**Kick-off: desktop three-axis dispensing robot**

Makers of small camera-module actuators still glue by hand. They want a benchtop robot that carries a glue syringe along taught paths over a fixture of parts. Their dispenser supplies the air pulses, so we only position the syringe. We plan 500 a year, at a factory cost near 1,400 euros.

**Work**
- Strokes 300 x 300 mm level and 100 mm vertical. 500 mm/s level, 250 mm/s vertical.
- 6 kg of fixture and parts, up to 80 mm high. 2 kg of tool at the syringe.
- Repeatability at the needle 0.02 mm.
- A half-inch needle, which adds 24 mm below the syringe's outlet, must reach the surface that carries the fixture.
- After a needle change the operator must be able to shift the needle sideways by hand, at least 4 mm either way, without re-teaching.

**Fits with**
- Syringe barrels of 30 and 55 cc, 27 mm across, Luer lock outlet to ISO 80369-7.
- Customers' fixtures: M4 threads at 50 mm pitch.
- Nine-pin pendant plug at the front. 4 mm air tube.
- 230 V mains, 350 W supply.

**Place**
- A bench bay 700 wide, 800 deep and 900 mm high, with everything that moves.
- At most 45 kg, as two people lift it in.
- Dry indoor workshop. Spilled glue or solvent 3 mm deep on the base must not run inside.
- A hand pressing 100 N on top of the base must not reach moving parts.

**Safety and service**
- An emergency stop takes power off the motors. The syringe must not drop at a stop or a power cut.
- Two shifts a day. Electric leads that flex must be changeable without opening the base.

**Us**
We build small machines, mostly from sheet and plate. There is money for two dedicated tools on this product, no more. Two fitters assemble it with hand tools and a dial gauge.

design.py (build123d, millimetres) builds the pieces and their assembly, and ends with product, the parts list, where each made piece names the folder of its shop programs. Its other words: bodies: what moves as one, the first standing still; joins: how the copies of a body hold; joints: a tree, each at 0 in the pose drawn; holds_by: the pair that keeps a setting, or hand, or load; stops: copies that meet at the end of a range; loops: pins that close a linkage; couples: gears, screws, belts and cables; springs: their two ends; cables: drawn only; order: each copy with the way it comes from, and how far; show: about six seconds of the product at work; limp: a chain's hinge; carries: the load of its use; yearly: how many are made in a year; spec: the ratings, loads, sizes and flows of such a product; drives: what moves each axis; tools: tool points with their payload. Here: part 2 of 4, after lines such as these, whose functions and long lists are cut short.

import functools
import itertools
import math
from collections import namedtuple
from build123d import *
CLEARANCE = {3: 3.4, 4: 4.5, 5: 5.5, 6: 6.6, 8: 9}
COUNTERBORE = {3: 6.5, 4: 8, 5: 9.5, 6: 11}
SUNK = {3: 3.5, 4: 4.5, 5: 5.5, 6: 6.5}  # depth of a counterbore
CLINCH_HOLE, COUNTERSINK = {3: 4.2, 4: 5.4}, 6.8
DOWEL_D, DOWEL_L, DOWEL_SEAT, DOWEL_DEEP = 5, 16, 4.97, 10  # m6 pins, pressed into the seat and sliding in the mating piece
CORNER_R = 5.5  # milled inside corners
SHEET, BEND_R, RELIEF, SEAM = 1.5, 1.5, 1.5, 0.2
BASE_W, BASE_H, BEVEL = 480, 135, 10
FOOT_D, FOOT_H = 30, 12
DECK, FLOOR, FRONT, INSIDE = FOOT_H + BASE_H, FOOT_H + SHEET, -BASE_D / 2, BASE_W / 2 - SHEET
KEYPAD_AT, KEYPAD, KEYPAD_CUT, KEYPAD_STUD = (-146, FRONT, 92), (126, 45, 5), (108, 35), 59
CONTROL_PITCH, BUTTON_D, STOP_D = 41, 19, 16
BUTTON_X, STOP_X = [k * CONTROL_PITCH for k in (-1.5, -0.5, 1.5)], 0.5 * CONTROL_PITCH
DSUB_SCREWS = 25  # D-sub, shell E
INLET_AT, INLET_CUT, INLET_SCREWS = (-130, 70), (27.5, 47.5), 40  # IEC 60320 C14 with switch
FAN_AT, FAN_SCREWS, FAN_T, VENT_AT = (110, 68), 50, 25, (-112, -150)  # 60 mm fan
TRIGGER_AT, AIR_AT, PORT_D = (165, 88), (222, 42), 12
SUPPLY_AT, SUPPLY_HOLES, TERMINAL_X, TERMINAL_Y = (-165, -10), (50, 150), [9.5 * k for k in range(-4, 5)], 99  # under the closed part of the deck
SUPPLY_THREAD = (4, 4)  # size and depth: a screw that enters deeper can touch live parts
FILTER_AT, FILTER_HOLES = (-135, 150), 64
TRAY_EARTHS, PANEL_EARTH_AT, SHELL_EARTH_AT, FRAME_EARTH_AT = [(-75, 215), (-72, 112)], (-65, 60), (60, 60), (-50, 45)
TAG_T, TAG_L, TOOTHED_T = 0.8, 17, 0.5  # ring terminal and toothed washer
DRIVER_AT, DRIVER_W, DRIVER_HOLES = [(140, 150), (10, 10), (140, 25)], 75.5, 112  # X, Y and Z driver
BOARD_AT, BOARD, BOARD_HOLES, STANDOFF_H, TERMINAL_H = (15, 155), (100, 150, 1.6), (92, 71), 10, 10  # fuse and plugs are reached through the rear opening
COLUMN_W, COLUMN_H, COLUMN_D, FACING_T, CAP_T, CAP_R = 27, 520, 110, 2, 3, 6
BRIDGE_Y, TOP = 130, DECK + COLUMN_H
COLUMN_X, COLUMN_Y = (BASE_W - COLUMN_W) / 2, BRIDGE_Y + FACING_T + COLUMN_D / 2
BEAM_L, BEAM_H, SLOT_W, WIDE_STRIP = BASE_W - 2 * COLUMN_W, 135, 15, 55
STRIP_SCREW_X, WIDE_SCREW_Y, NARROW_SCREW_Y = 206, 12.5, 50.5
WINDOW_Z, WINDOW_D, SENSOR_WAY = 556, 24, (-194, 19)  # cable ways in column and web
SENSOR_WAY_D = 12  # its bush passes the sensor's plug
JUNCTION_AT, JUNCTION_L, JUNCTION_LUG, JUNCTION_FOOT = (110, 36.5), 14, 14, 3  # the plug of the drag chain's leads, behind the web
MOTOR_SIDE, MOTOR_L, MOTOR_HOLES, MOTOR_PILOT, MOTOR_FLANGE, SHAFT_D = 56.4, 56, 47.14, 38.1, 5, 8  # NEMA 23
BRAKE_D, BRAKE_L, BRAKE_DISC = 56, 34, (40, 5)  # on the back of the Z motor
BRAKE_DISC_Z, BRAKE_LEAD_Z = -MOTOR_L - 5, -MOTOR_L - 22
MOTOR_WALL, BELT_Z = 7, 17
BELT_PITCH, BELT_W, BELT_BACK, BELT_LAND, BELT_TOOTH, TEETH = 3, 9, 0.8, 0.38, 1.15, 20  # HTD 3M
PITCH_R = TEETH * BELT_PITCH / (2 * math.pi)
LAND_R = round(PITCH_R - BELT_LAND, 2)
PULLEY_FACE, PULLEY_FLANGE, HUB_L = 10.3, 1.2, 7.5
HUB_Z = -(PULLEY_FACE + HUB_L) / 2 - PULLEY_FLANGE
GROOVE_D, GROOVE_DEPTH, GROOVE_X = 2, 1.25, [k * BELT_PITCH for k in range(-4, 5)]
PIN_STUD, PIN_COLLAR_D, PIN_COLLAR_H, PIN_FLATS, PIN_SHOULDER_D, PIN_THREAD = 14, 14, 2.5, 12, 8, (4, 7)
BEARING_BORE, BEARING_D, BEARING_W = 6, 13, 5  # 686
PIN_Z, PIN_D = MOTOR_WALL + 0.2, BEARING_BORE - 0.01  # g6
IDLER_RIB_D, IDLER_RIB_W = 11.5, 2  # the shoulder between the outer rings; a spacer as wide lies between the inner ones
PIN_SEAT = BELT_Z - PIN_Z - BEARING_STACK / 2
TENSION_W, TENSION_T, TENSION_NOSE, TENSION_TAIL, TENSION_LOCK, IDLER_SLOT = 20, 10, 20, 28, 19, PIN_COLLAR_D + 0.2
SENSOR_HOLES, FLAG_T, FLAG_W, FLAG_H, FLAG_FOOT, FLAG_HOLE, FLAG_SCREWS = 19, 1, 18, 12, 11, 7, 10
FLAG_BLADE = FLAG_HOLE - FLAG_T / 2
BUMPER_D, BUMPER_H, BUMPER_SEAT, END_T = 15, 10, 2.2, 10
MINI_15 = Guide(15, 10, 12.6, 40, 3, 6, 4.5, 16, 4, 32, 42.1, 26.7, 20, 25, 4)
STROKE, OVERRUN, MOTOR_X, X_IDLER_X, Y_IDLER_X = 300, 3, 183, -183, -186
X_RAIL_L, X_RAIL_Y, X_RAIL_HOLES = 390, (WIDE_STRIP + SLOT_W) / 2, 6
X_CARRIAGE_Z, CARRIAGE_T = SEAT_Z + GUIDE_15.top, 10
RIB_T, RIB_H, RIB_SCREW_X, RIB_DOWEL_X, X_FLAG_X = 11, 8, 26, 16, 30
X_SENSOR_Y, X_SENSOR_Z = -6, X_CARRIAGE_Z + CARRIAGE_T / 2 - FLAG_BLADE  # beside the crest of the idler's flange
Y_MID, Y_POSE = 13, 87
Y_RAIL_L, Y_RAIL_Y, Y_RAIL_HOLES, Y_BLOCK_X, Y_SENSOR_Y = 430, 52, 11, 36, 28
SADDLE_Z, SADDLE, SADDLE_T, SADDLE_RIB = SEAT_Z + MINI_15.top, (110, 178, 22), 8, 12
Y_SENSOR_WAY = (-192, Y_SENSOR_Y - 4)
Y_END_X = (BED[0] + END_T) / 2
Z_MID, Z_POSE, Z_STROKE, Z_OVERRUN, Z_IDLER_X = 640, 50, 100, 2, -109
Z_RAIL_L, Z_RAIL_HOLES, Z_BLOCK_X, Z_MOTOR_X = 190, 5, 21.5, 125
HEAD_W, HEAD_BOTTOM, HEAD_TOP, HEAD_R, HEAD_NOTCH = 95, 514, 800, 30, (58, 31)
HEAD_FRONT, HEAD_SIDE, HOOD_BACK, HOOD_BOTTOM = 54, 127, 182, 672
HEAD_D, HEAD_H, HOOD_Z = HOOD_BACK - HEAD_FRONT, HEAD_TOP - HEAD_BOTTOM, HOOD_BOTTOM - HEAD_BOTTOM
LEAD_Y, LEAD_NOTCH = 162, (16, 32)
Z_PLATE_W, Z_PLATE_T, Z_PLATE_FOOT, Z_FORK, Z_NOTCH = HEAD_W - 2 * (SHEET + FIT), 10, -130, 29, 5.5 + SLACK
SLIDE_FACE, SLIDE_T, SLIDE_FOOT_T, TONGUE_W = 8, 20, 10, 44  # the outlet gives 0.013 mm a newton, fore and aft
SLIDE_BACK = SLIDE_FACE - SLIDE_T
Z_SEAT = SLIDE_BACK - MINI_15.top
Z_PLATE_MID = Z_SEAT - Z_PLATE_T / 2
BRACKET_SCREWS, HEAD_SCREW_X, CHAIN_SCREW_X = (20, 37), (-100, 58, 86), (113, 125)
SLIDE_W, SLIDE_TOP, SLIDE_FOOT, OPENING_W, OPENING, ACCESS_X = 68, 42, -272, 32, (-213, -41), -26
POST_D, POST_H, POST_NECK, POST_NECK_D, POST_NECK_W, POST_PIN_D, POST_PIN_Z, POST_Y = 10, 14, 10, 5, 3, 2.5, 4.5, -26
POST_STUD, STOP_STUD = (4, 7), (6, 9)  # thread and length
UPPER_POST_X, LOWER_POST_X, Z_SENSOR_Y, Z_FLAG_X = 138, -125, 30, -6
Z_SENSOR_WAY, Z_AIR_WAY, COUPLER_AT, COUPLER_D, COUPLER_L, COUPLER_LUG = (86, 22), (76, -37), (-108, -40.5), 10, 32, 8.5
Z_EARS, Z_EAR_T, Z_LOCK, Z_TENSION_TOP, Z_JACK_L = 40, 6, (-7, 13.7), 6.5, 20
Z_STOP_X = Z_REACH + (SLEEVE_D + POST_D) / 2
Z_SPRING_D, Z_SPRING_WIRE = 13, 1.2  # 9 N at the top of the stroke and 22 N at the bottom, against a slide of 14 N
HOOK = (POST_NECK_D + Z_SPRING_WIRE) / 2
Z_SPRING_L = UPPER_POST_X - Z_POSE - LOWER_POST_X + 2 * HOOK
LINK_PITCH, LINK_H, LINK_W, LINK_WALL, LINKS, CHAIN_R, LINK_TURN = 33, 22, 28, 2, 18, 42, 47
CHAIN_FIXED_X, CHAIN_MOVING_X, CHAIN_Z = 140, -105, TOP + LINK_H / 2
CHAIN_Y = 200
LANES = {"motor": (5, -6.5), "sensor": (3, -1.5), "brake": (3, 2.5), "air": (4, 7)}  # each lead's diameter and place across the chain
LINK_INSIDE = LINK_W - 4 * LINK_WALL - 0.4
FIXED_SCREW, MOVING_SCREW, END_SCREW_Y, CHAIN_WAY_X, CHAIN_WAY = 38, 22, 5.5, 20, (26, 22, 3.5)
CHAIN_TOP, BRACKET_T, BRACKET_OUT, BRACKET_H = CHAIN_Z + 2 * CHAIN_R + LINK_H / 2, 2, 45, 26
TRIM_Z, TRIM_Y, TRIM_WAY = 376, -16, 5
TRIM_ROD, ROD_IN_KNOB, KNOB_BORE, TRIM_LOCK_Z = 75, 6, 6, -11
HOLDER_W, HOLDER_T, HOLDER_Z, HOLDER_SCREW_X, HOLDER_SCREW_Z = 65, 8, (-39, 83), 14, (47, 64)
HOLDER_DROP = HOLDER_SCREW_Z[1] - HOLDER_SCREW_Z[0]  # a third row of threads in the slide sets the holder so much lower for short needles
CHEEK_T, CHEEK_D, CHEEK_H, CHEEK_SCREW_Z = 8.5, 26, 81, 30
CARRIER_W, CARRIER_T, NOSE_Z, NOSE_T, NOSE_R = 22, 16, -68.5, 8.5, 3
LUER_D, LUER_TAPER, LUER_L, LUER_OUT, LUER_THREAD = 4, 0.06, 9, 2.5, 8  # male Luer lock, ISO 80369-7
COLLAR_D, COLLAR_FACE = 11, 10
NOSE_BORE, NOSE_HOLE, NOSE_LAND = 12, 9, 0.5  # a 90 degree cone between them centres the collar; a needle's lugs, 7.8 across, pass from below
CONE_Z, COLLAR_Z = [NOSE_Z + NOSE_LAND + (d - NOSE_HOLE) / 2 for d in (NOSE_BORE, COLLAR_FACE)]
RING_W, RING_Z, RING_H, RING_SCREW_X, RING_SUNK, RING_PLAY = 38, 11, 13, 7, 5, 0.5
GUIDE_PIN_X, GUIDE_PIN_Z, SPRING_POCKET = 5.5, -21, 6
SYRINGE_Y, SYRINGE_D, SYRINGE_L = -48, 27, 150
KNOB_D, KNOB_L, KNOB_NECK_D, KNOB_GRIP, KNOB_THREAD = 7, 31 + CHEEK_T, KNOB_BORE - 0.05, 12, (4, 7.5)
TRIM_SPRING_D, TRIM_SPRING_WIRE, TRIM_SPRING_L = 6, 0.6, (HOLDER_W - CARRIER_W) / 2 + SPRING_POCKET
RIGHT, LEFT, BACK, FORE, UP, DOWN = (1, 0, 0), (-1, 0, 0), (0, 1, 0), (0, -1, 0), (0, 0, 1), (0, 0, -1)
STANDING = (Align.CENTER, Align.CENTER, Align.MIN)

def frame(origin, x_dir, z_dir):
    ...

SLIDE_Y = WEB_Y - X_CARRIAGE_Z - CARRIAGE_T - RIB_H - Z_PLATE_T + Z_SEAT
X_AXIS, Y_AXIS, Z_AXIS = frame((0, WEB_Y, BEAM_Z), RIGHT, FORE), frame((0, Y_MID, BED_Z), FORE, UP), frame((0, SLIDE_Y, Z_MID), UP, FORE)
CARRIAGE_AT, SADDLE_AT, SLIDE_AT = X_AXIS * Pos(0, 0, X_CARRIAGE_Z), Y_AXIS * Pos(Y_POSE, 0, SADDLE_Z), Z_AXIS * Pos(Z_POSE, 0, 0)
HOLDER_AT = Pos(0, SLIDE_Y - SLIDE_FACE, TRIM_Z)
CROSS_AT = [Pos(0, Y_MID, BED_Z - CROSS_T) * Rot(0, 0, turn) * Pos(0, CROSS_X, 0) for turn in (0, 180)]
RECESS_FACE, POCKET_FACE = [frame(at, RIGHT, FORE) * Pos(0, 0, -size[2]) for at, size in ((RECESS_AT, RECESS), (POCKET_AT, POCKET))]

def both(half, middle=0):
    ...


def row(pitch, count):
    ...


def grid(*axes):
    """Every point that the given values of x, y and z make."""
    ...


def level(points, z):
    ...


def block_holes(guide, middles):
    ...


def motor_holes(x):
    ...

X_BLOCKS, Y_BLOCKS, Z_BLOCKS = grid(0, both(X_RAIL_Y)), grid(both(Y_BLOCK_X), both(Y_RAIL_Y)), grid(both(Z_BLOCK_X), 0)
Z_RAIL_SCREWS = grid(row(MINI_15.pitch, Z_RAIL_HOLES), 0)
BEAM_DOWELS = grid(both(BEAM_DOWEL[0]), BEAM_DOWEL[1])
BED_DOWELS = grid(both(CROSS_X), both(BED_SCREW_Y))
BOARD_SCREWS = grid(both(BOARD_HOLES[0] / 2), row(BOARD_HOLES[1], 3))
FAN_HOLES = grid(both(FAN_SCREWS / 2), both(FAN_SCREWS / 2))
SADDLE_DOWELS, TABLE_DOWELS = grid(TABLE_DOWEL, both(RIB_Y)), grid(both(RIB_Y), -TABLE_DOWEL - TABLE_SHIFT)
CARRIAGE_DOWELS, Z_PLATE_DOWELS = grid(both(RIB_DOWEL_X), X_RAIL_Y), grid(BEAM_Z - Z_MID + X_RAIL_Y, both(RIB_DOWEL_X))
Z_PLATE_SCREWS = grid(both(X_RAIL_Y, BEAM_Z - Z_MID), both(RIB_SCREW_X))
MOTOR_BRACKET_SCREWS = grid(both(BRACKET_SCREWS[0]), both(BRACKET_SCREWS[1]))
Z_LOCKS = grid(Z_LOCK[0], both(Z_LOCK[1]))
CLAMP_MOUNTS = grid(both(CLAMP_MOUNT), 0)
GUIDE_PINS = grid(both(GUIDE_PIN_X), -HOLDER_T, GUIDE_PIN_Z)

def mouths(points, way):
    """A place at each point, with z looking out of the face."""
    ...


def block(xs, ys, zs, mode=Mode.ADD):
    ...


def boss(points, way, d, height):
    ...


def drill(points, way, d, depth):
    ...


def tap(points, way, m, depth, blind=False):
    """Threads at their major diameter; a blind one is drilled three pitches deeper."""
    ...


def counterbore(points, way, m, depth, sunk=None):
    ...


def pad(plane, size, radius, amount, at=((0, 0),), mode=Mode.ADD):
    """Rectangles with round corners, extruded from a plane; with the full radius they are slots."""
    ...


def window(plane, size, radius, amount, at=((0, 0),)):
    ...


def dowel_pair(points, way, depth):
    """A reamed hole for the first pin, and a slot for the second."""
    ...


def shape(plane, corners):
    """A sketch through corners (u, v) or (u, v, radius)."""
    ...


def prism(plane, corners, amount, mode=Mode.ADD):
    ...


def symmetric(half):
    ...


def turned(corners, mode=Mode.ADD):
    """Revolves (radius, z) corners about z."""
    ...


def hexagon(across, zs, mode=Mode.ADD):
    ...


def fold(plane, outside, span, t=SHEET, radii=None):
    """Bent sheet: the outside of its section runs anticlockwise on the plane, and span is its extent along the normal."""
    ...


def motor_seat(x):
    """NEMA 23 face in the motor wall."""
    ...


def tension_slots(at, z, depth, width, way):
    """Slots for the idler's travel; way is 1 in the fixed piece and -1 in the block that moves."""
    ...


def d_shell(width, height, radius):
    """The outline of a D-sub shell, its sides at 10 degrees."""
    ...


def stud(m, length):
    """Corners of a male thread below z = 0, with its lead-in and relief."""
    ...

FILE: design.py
def make_flag():
    with BuildPart() as flag:
        fold(Plane.YZ, [(FLAG_HOLE - FLAG_FOOT, 0), (FLAG_HOLE, 0), (FLAG_HOLE, FLAG_H)], both(FLAG_W / 2), FLAG_T)
        drill(grid(both(FLAG_SCREWS / 2), 0, FLAG_T), UP, CLEARANCE[3], FLAG_T)
    return flag.part


# ---------------------------------------------------------------- head and Z axis
def make_z_back_plate():
    half, top, notch, back = Z_PLATE_W / 2, Z_MOTOR_X + Z_FORK, TENSION_W / 2 + 0.2, Z_SEAT - Z_PLATE_T
    side = [(notch, Z_PLATE_FOOT + Z_NOTCH, 3.5), (notch, Z_PLATE_FOOT), (OPENING_W / 2 + 10, Z_PLATE_FOOT), (half, Z_PLATE_FOOT + 3), (half, top, 2), (Z_FORK, top), (Z_FORK, Z_MOTOR_X - Z_FORK, CORNER_R)]
    with BuildPart() as plate:
        prism(Plane.XY.offset(back), [(c[1], c[0], *c[2:]) for c in symmetric(side)], Z_PLATE_T)
        tap(level(Z_RAIL_SCREWS + grid(COUPLER_AT[0], COUPLER_AT[1] + COUPLER_LUG) + grid(Z_STROKE / 2 + Z_FLAG_X, both(SENSOR_HOLES / 2, Z_SENSOR_Y)), Z_SEAT), UP, 3, Z_PLATE_T)
        tap([(Z_MOTOR_X + x, y, Z_SEAT) for x, y in MOTOR_BRACKET_SCREWS], UP, 4, Z_PLATE_T)
        counterbore(level(Z_PLATE_SCREWS, Z_SEAT), UP, 5, Z_PLATE_T)
        dowel_pair(level(Z_PLATE_DOWELS, Z_SEAT), UP, Z_PLATE_T)
        drill(level([Z_SENSOR_WAY, Z_AIR_WAY], Z_SEAT), UP, SENSOR_WAY_D, Z_PLATE_T)
        tap([(Z_IDLER_X + x, y, Z_SEAT) for x, y in Z_LOCKS], UP, 4, Z_PLATE_T)
        tap(grid(both(Z_STOP_X), POST_Y, Z_SEAT), UP, STOP_STUD[0], Z_PLATE_T)
        for way in (FORE, BACK):
            tap(grid(HEAD_SCREW_X, way[1] * half, Z_PLATE_MID), way, 3, 8, blind=True)
        tap(grid(CHAIN_SCREW_X, half, Z_PLATE_MID), BACK, 3, 8, blind=True)
    return plate.part


def make_z_motor_bracket():
    with BuildPart() as bracket:
        pad(Plane.XY.offset(Z_SEAT), (2 * Z_FORK, Z_PLATE_W - 2), 2, MOTOR_WALL - Z_SEAT)
        block(both(Z_FORK), both(Z_FORK), (Z_SEAT, 0), Mode.SUBTRACT)
        motor_seat(0)
        counterbore(level(MOTOR_BRACKET_SCREWS, MOTOR_WALL), UP, 4, MOTOR_WALL - Z_SEAT)
        tap([(UPPER_POST_X - Z_MOTOR_X, POST_Y, MOTOR_WALL)], UP, 4, MOTOR_WALL)
    return bracket.part


def make_z_tension_block():
    """Its foot hooks under the back plate and carries the jack screw; two screws in its ears lock it from the front."""
    foot, back = Z_PLATE_FOOT - Z_IDLER_X, Z_SEAT - Z_PLATE_T
    with BuildPart() as slider:
        block((foot, Z_TENSION_TOP), both(TENSION_W / 2), (Z_SEAT, PIN_Z))
        block((foot, Z_TENSION_TOP), both(Z_EARS / 2), (Z_SEAT, Z_SEAT + Z_EAR_T))
        block((foot, foot + 5), both(TENSION_W / 2), (back, Z_SEAT))
        tension_slots(Z_LOCKS, Z_SEAT, Z_EAR_T, CLEARANCE[4], -1)
        tap([(0, 0, PIN_Z)], UP, 6, PIN_STUD + 2, blind=True)
        tap([(foot, 0, Z_PLATE_MID)], LEFT, 3, 5)
    return slider.part


def make_z_slide():
    tongue = SLIDE_FOOT - HOLDER_DROP
    side = [(TONGUE_W / 2, tongue, 2), (TONGUE_W / 2, SLIDE_FOOT, CORNER_R), (SLIDE_W / 2, SLIDE_FOOT, 2), (SLIDE_W / 2, SLIDE_TOP, 2)]
    rows = [TRIM_Z + z - Z_MID - Z_POSE for z in (HOLDER_SCREW_Z[0] - HOLDER_DROP, *HOLDER_SCREW_Z)]
    with BuildPart() as slide:
        prism(Plane.XY.offset(SLIDE_BACK), [(c[1], c[0], c[2]) for c in symmetric(side)], SLIDE_T)
        block((tongue, OPENING[0] - 10), both(SLIDE_W), (SLIDE_BACK, SLIDE_FACE - SLIDE_FOOT_T), Mode.SUBTRACT)
        window(Plane.XY.offset(SLIDE_BACK), (OPENING[1] - OPENING[0], OPENING_W), OPENING_W / 2, SLIDE_T, [(sum(OPENING) / 2, 0)])
        counterbore(level(block_holes(MINI_15, Z_BLOCKS), SLIDE_FACE), UP, 3, SLIDE_T)
        counterbore(level(CLAMP_MOUNTS, SLIDE_BACK), DOWN, 4, SLIDE_T)
        drill(grid(ACCESS_X, both(RIB_SCREW_X), SLIDE_FACE), UP, COUNTERBORE[5], SLIDE_T)  # ways to the four screws that hold the head
        tap(grid(rows, both(HOLDER_SCREW_X), SLIDE_FACE), UP, 4, SLIDE_FOOT_T)
        tap([(LOWER_POST_X, POST_Y, SLIDE_FACE)], UP, POST_STUD[0], POST_STUD[1] + 2, blind=True)
        tap([(0, POST_Y, SLIDE_BACK)], DOWN, STOP_STUD[0], STOP_STUD[1] + 2, blind=True)
        tap(grid(both(FLAG_SCREWS / 2, Z_FLAG_X), Z_SENSOR_Y - FLAG_BLADE, SLIDE_BACK), DOWN, 3, 7, blind=True)
    return slide.part


def screw_post(thread):
    turned([*stud(*thread), (POST_D / 2, 0), (POST_D / 2, POST_H - 0.5), (POST_D / 2 - 0.5, POST_H), (0, POST_H)])
    drill([(0, -POST_D / 2, POST_PIN_Z)], FORE, POST_PIN_D, POST_D)  # for a tommy bar


def make_post():  # spring anchor
    low, high = both(POST_NECK_W / 2, POST_NECK)
    with BuildPart() as post:
        screw_post(POST_STUD)
        turned([(POST_NECK_D / 2, low), (POST_D, low), (POST_D, high), (POST_NECK_D / 2, high)], Mode.SUBTRACT)
    return post.part


def make_stop_post():
    with BuildPart() as post:
        screw_post(STOP_STUD)
    return post.part


def coil(outer, wire, length):
    with BuildPart() as spring:
        Cylinder(outer / 2, length, align=STANDING)
        drill([(0, 0, length)], UP, outer - 2 * wire, length)
    return spring.part


def make_z_spring():
    return coil(Z_SPRING_D, Z_SPRING_WIRE, Z_SPRING_L)


def make_head_cover():
    """Front and roof, rolled from a flat strip. Its origin, and that of the sides welded into it, is the middle of the front's lower edge."""
    with BuildPart() as cover:
        fold(Plane.YZ, [(HEAD_D, HEAD_H), (0, HEAD_H), (0, 0)], both(HEAD_W / 2), radii=[HEAD_R - SHEET])
        window(Plane.XZ, (HEAD_NOTCH[0], 2 * HEAD_NOTCH[1]), 1, -SHEET)
    return cover.part


def head_side(x, back, screws):
    side, eaves = HEAD_SIDE - HEAD_FRONT, HEAD_H - SHEET
    prism(Plane.YZ.offset(x), [(SHEET, 0), (side, 0, 2), (side, HOOD_Z, 1), (back, HOOD_Z), (back, eaves), (SHEET, eaves, HEAD_R - SHEET + SEAM)], SHEET)
    drill(grid(x, SLIDE_Y - Z_PLATE_MID - HEAD_FRONT, [Z_MID + up - HEAD_BOTTOM for up in screws]), LEFT, CLEARANCE[3], SHEET)


def make_left_head_side():
    with BuildPart() as side:
        head_side(-HEAD_W / 2, HEAD_D, HEAD_SCREW_X + CHAIN_SCREW_X)
        window(Plane.YZ.offset(-HEAD_W / 2), (LEAD_NOTCH[0], 2 * LEAD_NOTCH[1]), LEAD_NOTCH[0] / 2, SHEET, [(LEAD_Y - HEAD_FRONT, HOOD_Z)])
    return side.part


def make_right_head_side():  # its flange closes the hood behind the motor
    half, flat = HEAD_W / 2, HEAD_D - 10
    with BuildPart() as side:
        head_side(half - SHEET, flat, HEAD_SCREW_X)
        fold(Plane.XY, [(half, flat), (half, HEAD_D), (SHEET - half, HEAD_D)], (HOOD_Z, HEAD_H - SHEET))
    return side.part


def make_chain_bracket():
    """The origin is the outside of the bend, above the two screws in the head."""
    reach = CHAIN_Y - SLIDE_Y + Z_PLATE_MID
    with BuildPart() as bracket:
        fold(Plane.XZ, [(0, -BRACKET_H), (0, 0), (-BRACKET_OUT, 0)], (-reach - LINK_W / 2, 8), BRACKET_T)
        drill(grid(0, 0, [Z_MID + x - CHAIN_TOP - BRACKET_T for x in CHAIN_SCREW_X]), RIGHT, CLEARANCE[3], BRACKET_T)
        drill(grid(CHAIN_MOVING_X + MOVING_SCREW + HEAD_W / 2, both(END_SCREW_Y, reach), 0), UP, CLEARANCE[3], BRACKET_T)
    return bracket.part


# ---------------------------------------------------------------- syringe holder
def make_holder_plate():
    with BuildPart() as plate:
        prism(Plane.XZ, symmetric([(HOLDER_W / 2, HOLDER_Z[0]), (HOLDER_W / 2, HOLDER_Z[1], 5)]), HOLDER_T)
        counterbore(grid(both(HOLDER_SCREW_X), -HOLDER_T, HOLDER_SCREW_Z), FORE, 4, HOLDER_T)
        track = DOWEL_D + 0.1
        window(Plane.XZ, (2 * (GUIDE_PIN_X + TRIM_WAY) + track, track), track / 2, HOLDER_T, [(0, GUIDE_PIN_Z)])  # for the guide pins
        window(Plane.XZ, (2 * TRIM_WAY + CLEARANCE[5], CLEARANCE[5]), CLEARANCE[5] / 2, HOLDER_T, [(0, TRIM_LOCK_Z)])  # for the lock screw
        for way in (LEFT, RIGHT):
            tap(grid(way[0] * HOLDER_W / 2, -HOLDER_T / 2, both(CHEEK_SCREW_Z)), way, 3, 7, blind=True)
    return plate.part


def holder_cheek(bore, depth):
    with BuildPart() as cheek:
        pad(Plane.YZ, (CHEEK_D, CHEEK_H), 3, CHEEK_T, [(-CHEEK_D / 2, 0)])
        drill(grid(CHEEK_T, -HOLDER_T / 2, both(CHEEK_SCREW_Z)), RIGHT, CLEARANCE[3], CHEEK_T)
        drill(grid(CHEEK_T, -HOLDER_T / 2, both(CHEEK_SCREW_Z)), RIGHT, 6, SUNK[3])
        drill([(0, TRIM_Y, 0)], LEFT, bore, depth)
    return cheek.part


def make_right_holder_cheek():
    return holder_cheek(KNOB_BORE, CHEEK_T)  # the knob's neck runs in it


def make_left_holder_cheek():
    return holder_cheek(4.1, TRIM_ROD - ROD_IN_KNOB - HOLDER_W + 0.5)  # carries and stops the rod's end


def carrier_section():
    front, nose, top = -HOLDER_T - CARRIER_T, SYRINGE_Y - CARRIER_W / 2, RING_Z + RING_H
    return shape(Plane.YZ, [(-HOLDER_T, NOSE_Z, 6), (-HOLDER_T, top), (front, top), (front, NOSE_Z + NOSE_T, CORNER_R), (nose, NOSE_Z + NOSE_T, 2), (nose, NOSE_Z, 2)])


def make_syringe_carrier():
    with BuildPart() as carrier:
        extrude(carrier_section(), CARRIER_W / 2, both=True)
        prism(Plane.XZ, symmetric([(CARRIER_W / 2, NOSE_Z, NOSE_R), (CARRIER_W / 2, RING_Z + RING_H)]), CARRIER_W - SYRINGE_Y, Mode.INTERSECT)
        tap([(CARRIER_W / 2, TRIM_Y, 0)], RIGHT, 4, CARRIER_W)
        drill([(-CARRIER_W / 2, TRIM_Y, 0)], LEFT, TRIM_SPRING_D + 0.5, SPRING_POCKET)
        drill(GUIDE_PINS, BACK, DOWEL_SEAT, CARRIER_T)
        tap([(0, -HOLDER_T, TRIM_LOCK_Z)], BACK, 5, 10, blind=True)
        drill(grid(both(RING_SCREW_X), -HOLDER_T, RING_Z + RING_H / 2), BACK, CLEARANCE[3], CARRIER_T)
        drill(grid(both(RING_SCREW_X), -HOLDER_T, RING_Z + RING_H / 2), BACK, 6, RING_SUNK)
        drill([(0, SYRINGE_Y, NOSE_Z + NOSE_T)], UP, NOSE_BORE, NOSE_Z + NOSE_T - CONE_Z)
        with Locations((0, SYRINGE_Y, CONE_Z)):
            CounterSinkHole(NOSE_HOLE / 2, NOSE_BORE / 2, NOSE_T, counter_sink_angle=90)
    return carrier.part


def make_clamp_ring():
    """The thumb screw presses the barrel into a 90 degree vee at the back of the bore"""
    r, apex, half = SYRINGE_D / 2, SYRINGE_D / math.sqrt(2), (SYRINGE_D + RING_PLAY) / math.sqrt(2)
    with BuildPart() as ring:
        Cylinder(RING_W / 2, RING_H, align=STANDING)
        block(both(RING_W / 2), (0, -HOLDER_T - CARRIER_T - SYRINGE_Y), (0, RING_H))
        prism(Plane.XY, [(0, apex, CORNER_R), (-half, apex - half, r), (0, apex - 2 * half, r), (half, apex - half, r)], RING_H, Mode.SUBTRACT)  # 30 and 55 cc barrels
        tap([(0, -RING_W / 2, RING_H / 2)], FORE, 3, RING_W / 2)
        tap(grid(both(RING_SCREW_X), -HOLDER_T - CARRIER_T - SYRINGE_Y, RING_H / 2), BACK, 3, 6, blind=True)
    return ring.part


KNOB_OUTLINE = [(0, 0), (KNOB_NECK_D / 2, 0), (KNOB_NECK_D / 2, KNOB_L - KNOB_GRIP - 0.5), (KNOB_D / 2, KNOB_L - KNOB_GRIP), (KNOB_D / 2, KNOB_L - 2), (KNOB_D / 2 - 1.5, KNOB_L), (0, KNOB_L)]


def make_trim_knob():
    with BuildPart() as knob:
        turned(KNOB_OUTLINE)
        tap([(0, 0, 0)], DOWN, *KNOB_THREAD, blind=True)
    return knob.part


def make_trim_spring():
    return coil(TRIM_SPRING_D, TRIM_SPRING_WIRE, TRIM_SPRING_L)


def make_controller_board():
    with BuildPart() as board:
        Box(*BOARD, align=STANDING)
        drill(level(BOARD_SCREWS, BOARD[2]), UP, 3.2, BOARD[2])
    return board.part


# ---------------------------------------------------------------- bought: guides and drives
def rail_section(guide, play):
    w, n, h = guide.width / 2 + play, guide.waist / 2 + play, guide.height
    return symmetric([(w, -play), (w, h * 0.45), (n, h * 0.58), (n, h * 0.68), (w, h * 0.8), (w, h * 0.95 + play), (w - h * 0.05, h + play)])


def make_rail(guide, length, holes):
    with BuildPart() as rail:
        prism(Plane.YZ.offset(-length / 2), rail_section(guide, 0), length)
        with Locations(*grid(row(guide.pitch, holes), 0, guide.height)):
            CounterBoreHole(guide.screw / 2 + 0.25, guide.head / 2, guide.sink)
    return rail.part


def make_ball_block(guide):
    with BuildPart() as carriage:
        block(both(guide.steel_l / 2), both(guide.block_w / 2), (guide.gap, guide.top))
        chamfer(carriage.edges().filter_by(Axis.X).group_by(Axis.Z)[-1], 0.5)
        block(both(guide.block_l / 2), both(guide.block_w / 2 - 0.5), (guide.gap, guide.top - 1))  # end caps with wipers
        prism(Plane.YZ.offset(-guide.block_l / 2), rail_section(guide, 0.04), guide.block_l, Mode.SUBTRACT)
        tap(level(block_holes(guide, [(0, 0)]), guide.top), UP, guide.screw, guide.deep)
    return carriage.part


def make_motor():
    """NEMA 23; the flange's face is z = 0 and the lead's socket looks to -y."""
    with BuildPart() as motor:
        block(both(MOTOR_SIDE / 2), both(MOTOR_SIDE / 2), (-MOTOR_L, 0))
        chamfer(motor.edges().filter_by(Axis.Z), 3)
        window(Plane.XY.offset(-MOTOR_FLANGE), (19, 19), 4.8, -MOTOR_L, grid(both(MOTOR_SIDE / 2), both(MOTOR_SIDE / 2)))
        drill(level(motor_holes(0), 0), UP, 5.2, MOTOR_FLANGE)
        boss([(0, 0, 0)], UP, MOTOR_PILOT, 1.6)
        drill([(0, 0, 1.6)], UP, SHAFT_D + 0.1, 52)
        drill([(0, 0, -10)], UP, 30.4, 32)  # the rotor's room
        block(both(8), (-MOTOR_SIDE / 2 - 6, -MOTOR_SIDE / 2), both(4, 7 - MOTOR_L))
    return motor.part


def make_motor_rotor():
    with BuildPart() as rotor:
        turned([(0, -50), (SHAFT_D / 2, -50), (SHAFT_D / 2, -41.9), (15, -41.9), (15, -10.1), (SHAFT_D / 2, -10.1), (SHAFT_D / 2, 20.6), (SHAFT_D / 2 - 0.4, 21), (0, 21)])
        block((SHAFT_D / 2 - 0.5, SHAFT_D), both(SHAFT_D), (4, 21), Mode.SUBTRACT)
        block(both(SHAFT_D), (SHAFT_D / 2 - 0.5, SHAFT_D), (4, 21), Mode.SUBTRACT)
    return rotor.part


def make_z_motor():
    with BuildPart() as motor:
        add(make_motor())
        drill([(0, 0, -MOTOR_L)], DOWN, SHAFT_D + 0.1, 10)
    return motor.part


def make_z_motor_rotor():
    """Its shaft runs on at the back and carries the brake's disc."""
    with BuildPart() as rotor:
        add(make_motor_rotor())
        boss([(0, 0, BRAKE_DISC_Z)], UP, SHAFT_D, 15)
        boss([(0, 0, BRAKE_DISC_Z)], DOWN, *BRAKE_DISC)
    return rotor.part


def make_z_brake():
    """Springs clamp the disc unless its coil has 24 V; the lead's socket looks to -y."""
    with BuildPart() as brake:
        turned([(0, -MOTOR_L), (0, -MOTOR_L - BRAKE_L), (BRAKE_D / 2, -MOTOR_L - BRAKE_L, 1.5), (BRAKE_D / 2, -MOTOR_L)])
        drill([(0, 0, -MOTOR_L)], UP, SHAFT_D + 0.1, -MOTOR_L - BRAKE_DISC_Z)
        drill([(0, 0, BRAKE_DISC_Z + 0.1)], UP, BRAKE_DISC[0] + 1, BRAKE_DISC[1] + 0.2)
        block(both(5), (-BRAKE_D / 2 - 6, 1 - BRAKE_D / 2), both(3.5, BRAKE_LEAD_Z))
    return brake.part


def toothed_wheel(flange):
    with BuildSketch() as rim:
        Circle(LAND_R)
        with PolarLocations(LAND_R, TEETH):
            SlotOverall(2 * GROOVE_DEPTH + 0.1, GROOVE_D, mode=Mode.SUBTRACT)
    extrude(rim.sketch, PULLEY_FACE / 2, both=True)
    for way in (UP, DOWN):
        boss([(0, 0, way[2] * PULLEY_FACE / 2)], way, flange, PULLEY_FLANGE)


def make_pulley():
    with BuildPart() as pulley:
        toothed_wheel(23)
        boss([(0, 0, HUB_Z - HUB_L / 2)], UP, 16, HUB_L)
        Hole(SHAFT_D / 2)
        for way in (RIGHT, BACK):
            tap([(8 * way[0], 8 * way[1], HUB_Z)], way, 4, 5)
    return pulley.part


def make_idler():
    with BuildPart() as idler:
        toothed_wheel(25)
        Hole(IDLER_RIB_D / 2)
        seat, face = (BEARING_D - 0.01) / 2, PULLEY_FACE / 2 + PULLEY_FLANGE
        for s in (-1, 1):  # a bearing is pressed in from each side, up to the rib
            turned([(0, s * IDLER_RIB_W / 2), (seat, s * IDLER_RIB_W / 2), (seat, s * (face - 0.3)), (seat + 0.3, s * face), (0, s * face)], Mode.SUBTRACT)
    return idler.part


def make_belt(idler_x, motor_x, clamp_x):
    """An endless belt round both wheels, with a tooth at the middle of the clamp."""
    span, arc = motor_x - idler_x, math.pi * PITCH_R

    def spot(s, depth):
        half, s = divmod((s + clamp_x - idler_x) % (2 * (span + arc)), span + arc)
        turn, r, sign = max(s - span, 0) / PITCH_R, LAND_R - depth, 1 - 2 * half
        return (idler_x + motor_x) / 2 + sign * (min(s, span) - span / 2 + r * math.sin(turn)), -sign * r * math.cos(turn)

    tooth = [(-0.95, 0), (-0.4, BELT_TOOTH), (0.4, BELT_TOOTH), (0.95, 0)]
    with BuildPart() as belt:
        with BuildSketch(Plane.XY.offset(-BELT_W / 2)):
            with Locations(((idler_x + motor_x) / 2, 0)):
                SlotCenterToCenter(span, 2 * (PITCH_R + BELT_BACK))
            Polygon(*[spot(k * BELT_PITCH + u, depth) for k in range(round(2 * (span + arc) / BELT_PITCH)) for u, depth in tooth], align=None, mode=Mode.SUBTRACT)
        extrude(amount=BELT_W)
    return belt.part


def make_ring(bore, outside, width):
    return coil(outside, (outside - bore) / 2, width)


def make_bumper():
    with BuildPart() as bumper:
        turned([(1.65, 0), (BUMPER_D / 2, 0), (BUMPER_D / 2, BUMPER_H, 0.6), (3.2, BUMPER_H), (3.2, BUMPER_SEAT), (1.65, BUMPER_SEAT)])
    return bumper.part


def make_home_sensor():
    with BuildPart() as sensor:
        pad(Plane.XY, (7, SENSOR_HOLES + 7), 3.5, 2.5)
        block(both(3.5), both(6.5), (0, 11))
        block(both(3.5), both(2.5), (3, 11), Mode.SUBTRACT)
        block((-8, 0), both(4), (0, 2.5))  # keyed plug
        drill(grid(0, both(SENSOR_HOLES / 2), 2.5), UP, 3.2, 2.5)
    return sensor.part


# ---------------------------------------------------------------- bought: drag chain
def cheeks(corners, outer, mode=Mode.ADD):
    """The outer or the inner pair of a link's side plates."""
    y = LINK_W / 2 if outer else LINK_INSIDE / 2 + LINK_WALL
    for start in (-y, y - LINK_WALL):
        prism(Plane.XZ.offset(start), corners, LINK_WALL, mode)


def link_eyes(reach):
    h = LINK_H / 2
    cheeks([(0, -h), (0, h), (-reach, h), (-reach, -h)], True)
    for way in (FORE, BACK):
        boss([(0, way[1] * (LINK_W / 2 - LINK_WALL), 0)], way, LINK_H, LINK_WALL)
    drill([(0, LINK_W / 2, 0)], BACK, 7.3, LINK_W)


def link_pins(x):
    h = LINK_H / 2
    cheeks([(x, -h), (x + h + 1, -h), (x + h + 1, h), (x, h)], False)
    for way in (FORE, BACK):
        boss([(x, way[1] * LINK_INSIDE / 2, 0)], way, LINK_H, LINK_WALL)
        boss([(x, way[1] * LINK_INSIDE / 2, 0)], way, 7, (LINK_W - LINK_INSIDE) / 2 - 0.2)


def link_sides(corners):
    for start in (-LINK_W / 2, LINK_INSIDE / 2):
        prism(Plane.XZ.offset(start), corners, (LINK_W - LINK_INSIDE) / 2)


def make_chain_link():
    h = LINK_H / 2
    near, far = -h - 0.5, h + 0.5 - LINK_PITCH
    with BuildPart() as link:
        link_eyes(LINK_PITCH - 9)
        cheeks([(-h, -h), (-h, 0), (4 - LINK_PITCH, 0), (4 - LINK_PITCH, -h)], True)
        drill([(-LINK_PITCH, LINK_W / 2, 0)], BACK, LINK_H + 0.8, LINK_W)
        link_pins(-LINK_PITCH)
        link_sides([(near, -h), (near, h), (far, h), (far, -h)])
        for zs in ((-h, 3 - h), (h - 3, h)):
            block((far, near), both(LINK_W / 2), zs)
    return link.part


def make_chain_fixed_end():
    h, end = LINK_H / 2, FIXED_SCREW + 5
    with BuildPart() as anchor:
        link_pins(0)
        link_sides([(h + 0.5, -h), (end, -h), (end, 3 - h), (end - 12, 2), (h + 0.5, h - 4)])
        prism(Plane.XZ.offset(-LINK_W / 2), [(1, h), (h + 2, h), (h + 2, h - 4.5)], LINK_W, Mode.SUBTRACT)
        block((FIXED_SCREW - 4.5, end), both(LINK_W / 2), (-h, 3 - h))
        drill(grid(FIXED_SCREW, both(END_SCREW_Y), -h), DOWN, CLEARANCE[3], 3)
    return anchor.part


def make_chain_moving_end():
    h, end = LINK_H / 2, -39
    with BuildPart() as anchor:
        link_eyes(h + 1)
        link_sides([(-h - 0.5, -h), (-h - 0.5, h), (end, h - 6, 3), (end, -h)])
        block((end, -h - 0.5), both(LINK_W / 2), (-h, 3 - h))
        drill(grid(-MOVING_SCREW, both(END_SCREW_Y), -h), DOWN, CLEARANCE[3], 3)
    return anchor.part


def make_strain_relief():
    """A split block that grips the leads; its rims catch on both sides of a link's crossbars."""
    bar = LINK_PITCH - LINK_H - 1
    with BuildPart() as grip:
        Box(bar + 4, LINK_INSIDE, LINK_H - 4)
        for s in (-1, 1):
            block(both(bar / 2), both(LINK_W / 2), (s * (LINK_H / 2 - 3), s * LINK_H), Mode.SUBTRACT)
        for d, lane in LANES.values():
            drill([(bar, lane, 0)], RIGHT, d, 2 * bar)
    return grip.part


def make_chain_socket():
    """The origin is on the web, under the face where the plug goes in."""
    with BuildPart() as socket:
        block((-JUNCTION_L, 0), both(6), (0, 22.5))
        block((-JUNCTION_L, 0), (0, JUNCTION_LUG + 4), (0, JUNCTION_FOOT))
        block((-8, 0), both(4), (9, 21), Mode.SUBTRACT)
        drill([(-JUNCTION_L / 2, JUNCTION_LUG, 0)], DOWN, 3.2, JUNCTION_FOOT)
    return socket.part


def make_chain_plug():
    with BuildPart() as plug:
        block((0, JUNCTION_L), both(5), (7.5, 22.5))
        block((-8, 0), both(4), (9, 21))
        prism(Plane.XY.offset(12), [(5, -5), (5, -6), (11, -7), (11, -8), (-6, -7.5), (-6, -6), (2, -6), (2, -5)], 6)  # latch
    return plug.part


def crossing(rising, low, high):
    for _ in range(32):
        middle = (low + high) / 2
        low, high = (middle, high) if rising(middle) < 0 else (low, middle)
    return middle

@functools.cache
def chain_pins(head_x):
    """The pins (x, z) along the lower run, the loop and the upper run, with the head at head_x."""
    def pins(run):
        def spot(s):
            turn = min(max((s - run) / CHAIN_R, 0), math.pi)
            return CHAIN_FIXED_X - min(s, run) - CHAIN_R * math.sin(turn) + max(s - run - math.pi * CHAIN_R, 0), CHAIN_Z + CHAIN_R * (1 - math.cos(turn))
        marks = [0]
        for _ in range(LINKS):
            marks.append(crossing(lambda s: math.dist(spot(s), spot(marks[-1])) - LINK_PITCH, marks[-1], marks[-1] + 2 * LINK_PITCH))
        return [spot(s) for s in marks]
    return pins(crossing(lambda run: CHAIN_MOVING_X + head_x - pins(run)[-1][0], 0, (LINKS - 4) * LINK_PITCH))


def link_slopes(head_x):
    return [math.degrees(math.atan2(abs(b[1] - a[1]), a[0] - b[0])) for a, b in itertools.pairwise(chain_pins(head_x))]


def link_turns(head_x):
    return [b - a for a, b in itertools.pairwise([0, *link_slopes(head_x)])]


# ---------------------------------------------------------------- bought: controls, electrics, syringe
def make_keypad():
    w, h, t = KEYPAD
    with BuildPart() as keypad:
        pad(Plane.XY, (w, h), 3, t)
        prism(Plane.XZ.offset(-h / 2), symmetric([(w / 2, 0), (w / 2, 2), (w / 2 - 6, t)]), h, Mode.INTERSECT)
        pad(Plane.XY, (KEYPAD_CUT[0] - 1, KEYPAD_CUT[1] - 1), 2, -18)
        window(Plane.XY.offset(t), (33, 13), 0.5, -2, [(-34, 8)])
        drill([(44, 12.5, t)], UP, 3, 0.5)  # run lamp
        boss(grid(both(KEYPAD_STUD), 0, 0), DOWN, 3, 8)
    return keypad.part


def make_keypad_display():
    with BuildPart() as display:
        pad(Plane.XY.offset(KEYPAD[2] - 2), (33, 13), 0.5, 1.7, [(-34, 8)])
        digits = [x - 34 for x in row(10.5, 3)]
        pad(Plane.XY.offset(KEYPAD[2] - 0.3), (4, 1), 0.5, 0.2, grid(digits, (3.5, 8, 12.5)))
        pad(Plane.XY.offset(KEYPAD[2] - 0.3), (1, 3.5), 0.5, 0.2, [p for x in digits for p in grid(both(2.7, x), both(2.25, 8))])
    return display.part


def make_keys(spots):
    with BuildPart() as keys:
        pad(Plane.XY.offset(KEYPAD[2]), (10, 8.5), 2, 0.8, spots)
    return keys.part


def make_push_button():
    with BuildPart() as body:
        turned([(0, -30), (8.5, -30), (8.5, -16), (BUTTON_D / 2, -16), (BUTTON_D / 2, 0), (11, 0), (11, 1), (9.5, 2), (7.3, 2), (7.3, -2), (8, -2), (8, -6), (0, -6)])
        for x in both(4.75):
            block(both(0.25, x), both(1.4), (-37, -30))
    return body.part


def make_push_button_plunger():
    with BuildPart() as plunger:
        turned([(0, -3.5), (7.95, -3.5), (7.95, -2), (7.25, -2), (7.25, 2.3, 0.5), (0, 2.3)])
    return plunger.part


def make_stop_body():
    with BuildPart() as body:
        turned([(0, -28), (7.5, -28), (7.5, -10), (STOP_D / 2, -10), (STOP_D / 2, 0), (17, 0), (17, 8), (14.5, 12), (5.05, 12), (5.05, 8), (6.5, 8), (6.5, 2), (0, 2)])
        for x, y in grid(both(3), both(3.5)):
            block(both(0.25, x), both(1.4, y), (-34, -28))
    return body.part


def make_stop_head():
    with BuildPart() as head:
        turned([(0, 6), (6.45, 6), (6.45, 8), (5, 8), (5, 17), (13.5, 17), (13.5, 27, 4), (0, 27)])
    return head.part


def make_dsub():
    with BuildPart() as socket:
        pad(Plane.XY.offset(-SHEET), (30.8, 12.5), 1, -1)
        prism(Plane.XY.offset(-8), d_shell(16.3, 8, 2), 13)
        prism(Plane.XY, d_shell(15.3, 7, 1.5), 5, Mode.SUBTRACT)
        prism(Plane.XY, d_shell(15.8, 7.5, 1.5), -1, Mode.SUBTRACT)
        boss(grid(both(DSUB_SCREWS / 2), 0, -SHEET), DOWN, 5.5, 4)
        tap(grid(both(DSUB_SCREWS / 2), 0, -SHEET), UP, 3, 4)
    return socket.part


def make_dsub_insert():
    with BuildPart() as insert:
        prism(Plane.XY, d_shell(15.3, 7, 1.5), 5.2)
        prism(Plane.XY, d_shell(15.8, 7.5, 1.5), -1)
        drill(grid(row(2.77, 5), 1.42, 5.2) + grid(row(2.77, 4), -1.42, 5.2), UP, 1.1, 4)
    return insert.part


def make_jack_screw():
    with BuildPart() as jack:
        hexagon(4.8, (0, 5))
        boss([(0, 0, 0)], DOWN, 3, 6)
        drill([(0, 0, 5)], UP, 2.8, 4)
    return jack.part


def make_supply():
    """Its terminals are at +y."""
    with BuildPart() as supply:
        Box(115, 215, 30, align=STANDING)
        block(both(56), (90.5, 107.5), (8, 30), Mode.SUBTRACT)
        drill([(0, -55, 30)], UP, 56, 2)
        boss([(0, -55, 28)], UP, 26, 2)
        window(Plane.XY.offset(30), (4, 70), 2, -1, grid(row(9, 10), 35))
        tap(grid(both(SUPPLY_HOLES[0] / 2), both(SUPPLY_HOLES[1] / 2), 0), DOWN, *SUPPLY_THREAD)
    return supply.part


def make_supply_terminals():
    with BuildPart() as barrier:
        block(both(43.5), (92, 105), (8, 22))
        window(Plane.XY.offset(16), (8, 14), 0.5, 6, grid(TERMINAL_X, TERMINAL_Y + 1))
        boss(grid(TERMINAL_X, TERMINAL_Y, 16), UP, 6.5, 2)
    return barrier.part


def make_driver():
    """Its pluggable terminals look to -x."""
    with BuildPart() as driver:
        Box(DRIVER_W, 118, 4, align=STANDING)
        block((-27, DRIVER_W / 2), both(51), (4, 34))
        for ys in ((-46, -18), (8, 46)):
            block((-DRIVER_W / 2, -27), ys, (10, 24))
        window(Plane.XY.offset(34), (40, 3), 1.5, -1, grid(8, row(8, 10)))
        drill(grid(0, both(DRIVER_HOLES / 2), 4), UP, 3.5, 4)
    return driver.part


def make_filter():  # its tabs stand in insulators
    with BuildPart() as can:
        pad(Plane.XY, (FILTER_HOLES + 10, 16), 5, 1)
        pad(Plane.XY, (50, 46), 3, 29)
        for x, y in grid(both(12), both(26)):
            block(both(3.15, x), both(4, y), both(0.4, 18))
        drill(grid(both(FILTER_HOLES / 2), 0, 1), UP, 3.5, 1)
    return can.part


def make_inlet():
    with BuildPart() as inlet:
        prism(Plane.XY, symmetric([(15.5, -25.75, 2), (15.5, -12), (25, -4, 3), (25, 4, 3), (15.5, 12), (15.5, 25.75, 2)]), 3)
        pad(Plane.XY, (INLET_CUT[0] - 0.5, INLET_CUT[1] - 0.5), 2, -24)
        prism(Plane.XY.offset(3), symmetric([(12.2, -21.5), (12.2, -10), (7.5, -5.5)]), -17, Mode.SUBTRACT)
        for x, y in ((-7, -15.5), (0, -11.5), (7, -15.5)):
            block(both(1, x), both(2, y), (-14, 1))
        window(Plane.XY.offset(3), (22, 6), 0.5, -0.6)  # fuse drawer
        prism(Plane.XZ.offset(-21), [(-10, 3), (10, 3), (10, 7), (0, 4.5), (-10, 4)], 14)  # rocker
        for x, y in ((-7, 14), (7, 14), (0, -11.5)):
            block(both(2.4, x), both(0.4, y), (-32, -24))
        drill(grid(both(INLET_SCREWS / 2), 0, 3), UP, CLEARANCE[3], 3)
    return inlet.part


def make_fan():
    with BuildPart() as fan:
        pad(Plane.XY, (60, 60), 4, -FAN_T)
        drill([(0, 0, 0)], UP, 57, FAN_T)
        boss([(0, 0, 0)], DOWN, 31, FAN_T - 2)
        with Locations((0, 0, -1.5)), PolarLocations(22, 3):
            Box(15, 3, 3)
        with Locations((0, 0, -13)), PolarLocations(21, 7):
            Box(13, 1.2, 16, rotation=(40, 0, 0))
        drill(level(FAN_HOLES, 0), UP, 4.3, FAN_T)
    return fan.part


def make_trigger_socket():
    with BuildPart() as socket:
        turned([(0, -6.5), (6, -6.5), (6, -2), (7.5, -2), (7.5, 0), (PORT_D / 2, 0), (PORT_D / 2, 9.5), (4.8, 9.5), (4.8, 1), (0, 1)])
        with Locations((0, 0, -1.5)), PolarLocations(2.7, 3):
            Cylinder(0.5, 17)
    return socket.part


def make_air_union():
    with BuildPart() as union:
        hexagon(14, (-4, 0))
        turned([(0, -10), (4.5, -10), (4.5, -4), (PORT_D / 2, -4), (PORT_D / 2, 12), (4.5, 12), (4.5, 16), (0, 16)])
        Hole(2.05)
    return union.part


def make_air_coupler():
    with BuildPart() as coupler:
        boss([(-COUPLER_L / 2, 0, COUPLER_D / 2)], RIGHT, COUPLER_D, COUPLER_L)
        pad(Plane.XY, (8, COUPLER_LUG + 2), 2, COUPLER_D / 2, [(0, COUPLER_LUG / 2 + 3)])
        drill([(COUPLER_L / 2, 0, COUPLER_D / 2)], RIGHT, 4.1, COUPLER_L)
        drill([(0, COUPLER_LUG, 0)], DOWN, 3.2, COUPLER_D / 2)
    return coupler.part


def make_bush(hole, wall):
    """Nylon cable bush; its head lies on z = 0, and a barb catches behind the wall."""
    r, end = hole / 2, -wall - 1.5
    with BuildPart() as bush:
        turned([(r - 1.2, end), (r - 0.2, end), (r + 0.3, -wall), (r, -wall), (r, 0), (r + 1, 0), (r + 1, 1), (r - 1.2, 1, 0.8)])
    return bush.part


def make_foot():
    with BuildPart() as foot:
        turned([(0, -FOOT_H), (FOOT_D / 2 - 2, -FOOT_H, 1.5), (FOOT_D / 2, -2), (0, -2)])
    return foot.part


def make_foot_stud():
    with BuildPart() as plate:
        turned([(0, -2), (FOOT_D / 2, -2), (FOOT_D / 2, 0), (4, 0), (4, 19.2), (3.2, 20), (0, 20)])
    return plate.part


def make_syringe():
    """The origin is the face of the Luer lock collar."""
    r, top, root = SYRINGE_D / 2, SYRINGE_L, LUER_L - LUER_OUT
    luer = [(0, -LUER_OUT), (LUER_D / 2, -LUER_OUT), ((LUER_D + LUER_TAPER * LUER_L) / 2, root), (LUER_THREAD / 2, root), (LUER_THREAD / 2, 0)]
    with BuildPart() as barrel:
        turned([*luer, (COLLAR_FACE / 2, 0), (COLLAR_D / 2, (COLLAR_D - COLLAR_FACE) / 2), (COLLAR_D / 2, 21), (r, 30, 10), (r, top), (0, top)])
        pad(Plane.XY.offset(top), (48, 31), 10, -5.5)
        turned([(0, -LUER_OUT), (1, -LUER_OUT), (1, 19), (r - 1.7, 31), (r - 1.7, top), (0, top)], Mode.SUBTRACT)
    return barrel.part


def make_piston():
    r = SYRINGE_D / 2 - 1.7
    with BuildPart() as piston:
        turned([(0, 0), (1, 0), (r, 11), (r, 24), (r - 1, 24), (r - 1, 11.5), (0, 1.5)])
    return piston.part


# ---------------------------------------------------------------- bought: fasteners
def shank(m, length):
    return [(0, -length), (0.38 * m, -length), (m / 2, 0.12 * m - length)]


@functools.cache
def make_screw(kind):
    style, m, length = kind.split()[0], *map(int, kind.split(" M")[1].split("x"))
    with BuildPart() as screw:
        if style == "Cap":
            r = {3: 2.75, 4: 3.5, 5: 4.25, 6: 5}[m]
            turned([*shank(m, length), (m / 2, 0), (r, 0), (r, 0.9 * m), (0.9 * r, m), (0, m)])
            hexagon({3: 2.5, 4: 3, 5: 4, 6: 5}[m], (0.45 * m, m), Mode.SUBTRACT)
        elif style == "Pan":
            r, h = {3: (2.8, 2.4), 4: (4, 3.1)}[m]
            turned([*shank(m, length), (m / 2, 0), (r, 0), (r, h, 0.55 * h), (0, h)])
            for xs, ys in itertools.permutations((both(0.5 * m), both(0.12 * m))):
                block(xs, ys, (0.4 * h, h), Mode.SUBTRACT)
        elif style == "Button":
            turned([*shank(m, length), (m / 2, 0), (3.8, 0), (3.8, 0.4), (2.8, 1.6), (1.9, 2.2), (0, 2.2)])
            hexagon(2.5, (0.7, 2.2), Mode.SUBTRACT)
        elif style == "Countersunk":
            turned([*shank(m, length), (m / 2, -0.62 * m), (1.12 * m, 0), (0, 0)])
            hexagon(2, (-1.3, 0), Mode.SUBTRACT)
        elif style == "Set":
            turned([*shank(m, length), (m / 2, 0), (0, 0)])
            hexagon(2, (-2, 0), Mode.SUBTRACT)
        else:  # knurled thumb screw, DIN 464
            turned([*shank(m, length), (m / 2, 0), (3, 0), (3, 5), (6, 5), (6, 7.1), (5.6, 7.5), (0, 7.5)])
            with Locations((0, 0, 6.25)), PolarLocations(6.1, 24):
                Box(0.7, 0.7, 2.5, rotation=(0, 0, 45), mode=Mode.SUBTRACT)
    return screw.part


def make_nut(m, across, height, nylon_ring=0):
    with BuildPart() as nut:
        hexagon(across, (0, height))
        if nylon_ring:
            boss([(0, 0, height)], UP, 0.9 * across, nylon_ring)
        Hole(m / 2)
    return nut.part


def make_clinch_nut(m, body, height):
    with BuildPart() as nut:
        turned([(m / 2, -0.9), (CLINCH_HOLE[m] / 2, -0.9), (CLINCH_HOLE[m] / 2, 0), (body / 2, 0), (body / 2, height), (m / 2, height)])
    return nut.part


def make_pin(d, length):
    with BuildPart() as pin:
        boss([(0, 0, min(length, 0))], UP, d, abs(length))
        chamfer(pin.edges().filter_by(GeomType.CIRCLE), 0.1 * d)
    return pin.part


def make_earth_tag():
    with BuildPart() as tag:
        pad(Plane.XY, (16, 8), 4, TAG_T, [(4, 0)])
        boss([(TAG_L, 0, 2.5)], LEFT, 4.6, 9)
        drill([(0, 0, TAG_T)], UP, 4.3, TAG_T)
    return tag.part


# ---------------------------------------------------------------- places
Drive = namedtuple("Drive", "name at motor_x idler_x pose socket body")
DRIVES = [Drive("X", X_AXIS, MOTOR_X, X_IDLER_X, 0, -90, "head"), Drive("Y", Y_AXIS, MOTOR_X, Y_IDLER_X, Y_POSE, 0, "table"), Drive("Z", Z_AXIS, Z_MOTOR_X, Z_IDLER_X, Z_POSE, -90, "slide")]
MOTORS = [d.at * Pos(d.motor_x, 0, 0) for d in DRIVES]
PULLEYS = [p * Pos(0, 0, BELT_Z) for p in MOTORS]
PINS = [d.at * Pos(d.idler_x, 0, PIN_Z) for d in DRIVES]
BEARINGS = [p * Pos(0, 0, PIN_SEAT + k * (BEARING_W + IDLER_RIB_W)) for p in PINS for k in (0, 1)]
CLAMPS = [d.at * Pos(d.pose, 0, BELT_Z) for d in DRIVES]
CAPS = [p * frame((0, -PITCH_R - BELT_BACK, 0), RIGHT, FORE) for p in CLAMPS]
X_ENDS = [X_AXIS * Rot(0, 0, turn) * Pos(STRIP_SCREW_X, 0, 0) for turn in (0, 180)]
Y_ENDS = [Y_AXIS * Rot(0, 0, turn) * Pos(Y_END_X, 0, 0) for turn in (0, 180)]
BUMPERS = [*[p * frame((-END_T / 2, -X_RAIL_Y, X_CARRIAGE_Z + CARRIAGE_T / 2), UP, LEFT) for p in X_ENDS],
           *[p * frame((-END_T / 2, 0, SADDLE_Z + SADDLE_T / 2), UP, LEFT) for p in Y_ENDS]]
SENSORS = [X_AXIS * frame((END_T / 2 - STRIP_SCREW_X, X_SENSOR_Y, X_SENSOR_Z), FORE, RIGHT), Y_AXIS * Pos(-STROKE / 2, Y_SENSOR_Y, MOTOR_WALL),
           Z_AXIS * frame((Z_STROKE / 2 + Z_FLAG_X, Z_SENSOR_Y, Z_SEAT), LEFT, UP)]
FLAGS = [CARRIAGE_AT * frame((-X_FLAG_X, 0, CARRIAGE_T / 2), BACK, LEFT), SADDLE_AT * frame((0, Y_SENSOR_Y - FLAG_BLADE, 0), LEFT, DOWN),
         SLIDE_AT * frame((Z_FLAG_X, Z_SENSOR_Y - FLAG_BLADE, SLIDE_BACK), LEFT, DOWN)]
POSTS = [Z_AXIS * Pos(UPPER_POST_X, POST_Y, MOTOR_WALL), SLIDE_AT * Pos(LOWER_POST_X, POST_Y, SLIDE_FACE)]
STOP_POSTS = [SLIDE_AT * frame((0, POST_Y, SLIDE_BACK), RIGHT, DOWN), *[Z_AXIS * Pos(x, POST_Y, Z_SEAT) for x in both(Z_STOP_X)]]
STATORS = [p * Rot(0, 0, d.socket) for p, d in zip(MOTORS, DRIVES)]
HEAD_AT, Y_COVER_AT = Pos(0, HEAD_FRONT, HEAD_BOTTOM), Pos(0, Y_MID, DECK)
JUNCTION = X_AXIS * frame((*JUNCTION_AT, 0), RIGHT, DOWN)
Z_SPRING_AT = SLIDE_AT * frame((LOWER_POST_X - HOOK, POST_Y, (SLIDE_FACE + MOTOR_WALL) / 2 + POST_NECK), BACK, RIGHT)
TRIM_SPRING_AT = HOLDER_AT * frame((-HOLDER_W / 2, TRIM_Y, 0), UP, RIGHT)
KNOB_AT = HOLDER_AT * frame((HOLDER_W / 2, TRIM_Y, 0), UP, RIGHT)
CHEEKS = [HOLDER_AT * Rot(0, turn, 0) * Pos(HOLDER_W / 2, 0, 0) for turn in (0, 180)]
SYRINGE_AT = HOLDER_AT * Pos(0, SYRINGE_Y, COLLAR_Z)
COLUMN_CAPS = [Pos(0, COLUMN_Y, TOP - CAP_T) * Rot(0, 0, turn) * Pos(COLUMN_X, 0, 0) for turn in (0, 180)]
CHAIN_LINKS = [Location((x, CHAIN_Y, z), (0, slope, 0)) for (x, z), slope in zip(chain_pins(0), link_slopes(0))]
FIXED_END, MOVING_END = Pos(CHAIN_FIXED_X, CHAIN_Y, CHAIN_Z), Location((CHAIN_MOVING_X, CHAIN_Y, CHAIN_Z + 2 * CHAIN_R), (0, 180, 0))
BUTTONS, STOP_AT = [RECESS_FACE * Pos(x, 0, 0) for x in BUTTON_X], RECESS_FACE * Pos(STOP_X, 0, 0)
BEHIND = frame((0, 0, -SHEET), RIGHT, DOWN)
COUPLER = Z_AXIS * Pos(*COUPLER_AT, Z_SEAT)
SENSOR_WAYS = [at * frame((*way, 0), RIGHT, DOWN) for at, way in ((X_AXIS, SENSOR_WAY), (Y_AXIS, Y_SENSOR_WAY))]
HEAD_WAYS = [Z_AXIS * frame((*way, Z_SEAT - Z_PLATE_T), RIGHT, DOWN) for way in (Z_SENSOR_WAY, Z_AIR_WAY)]
EARTH_STUDS = [*[frame((*at, FOOT_H), LEFT, UP) for at in TRAY_EARTHS], frame((PANEL_EARTH_AT[0], -FRONT, PANEL_EARTH_AT[1]), LEFT, FORE), frame((-BASE_W / 2, *SHELL_EARTH_AT), BACK, RIGHT)]
EARTH_FACES = [*[p * Pos(0, 0, SHEET) for p in EARTH_STUDS], CROSS_AT[0] * frame((*FRAME_EARTH_AT, 0), FORE, DOWN)]
EARTH_TAGS = [p * Rot(0, 0, 90 * k) * Pos(0, 0, TOOTHED_T + k * TAG_T) for p, count in zip(EARTH_FACES, (1, 4, 1, 1, 1)) for k in range(count)]


def seats(at, points, way):
    """Places on one frame, or on each of several."""
    return [a * p for a in (at if isinstance(at, list) else [at]) for p in mouths(points, way)]


def on_sides(points, half, out=1):
    return [p for s in (-1, 1) for p in mouths([(s * half, *q) for q in points], (s * out, 0, 0))]


DOWELS = (seats(Y_AXIS, level(BED_DOWELS, -DOWEL_L / 2), UP) + seats(SADDLE_AT, level(SADDLE_DOWELS, SADDLE[2] - DOWEL_L / 2), UP)
          + seats(CARRIAGE_AT, level(CARRIAGE_DOWELS, CARRIAGE_T + RIB_H - DOWEL_L / 2), UP) + seats(HOLDER_AT * Pos(0, 6, 0), GUIDE_PINS, FORE)
          + [X_AXIS * p for p in on_sides(BEAM_DOWELS, (BEAM_L - DOWEL_L) / 2)])
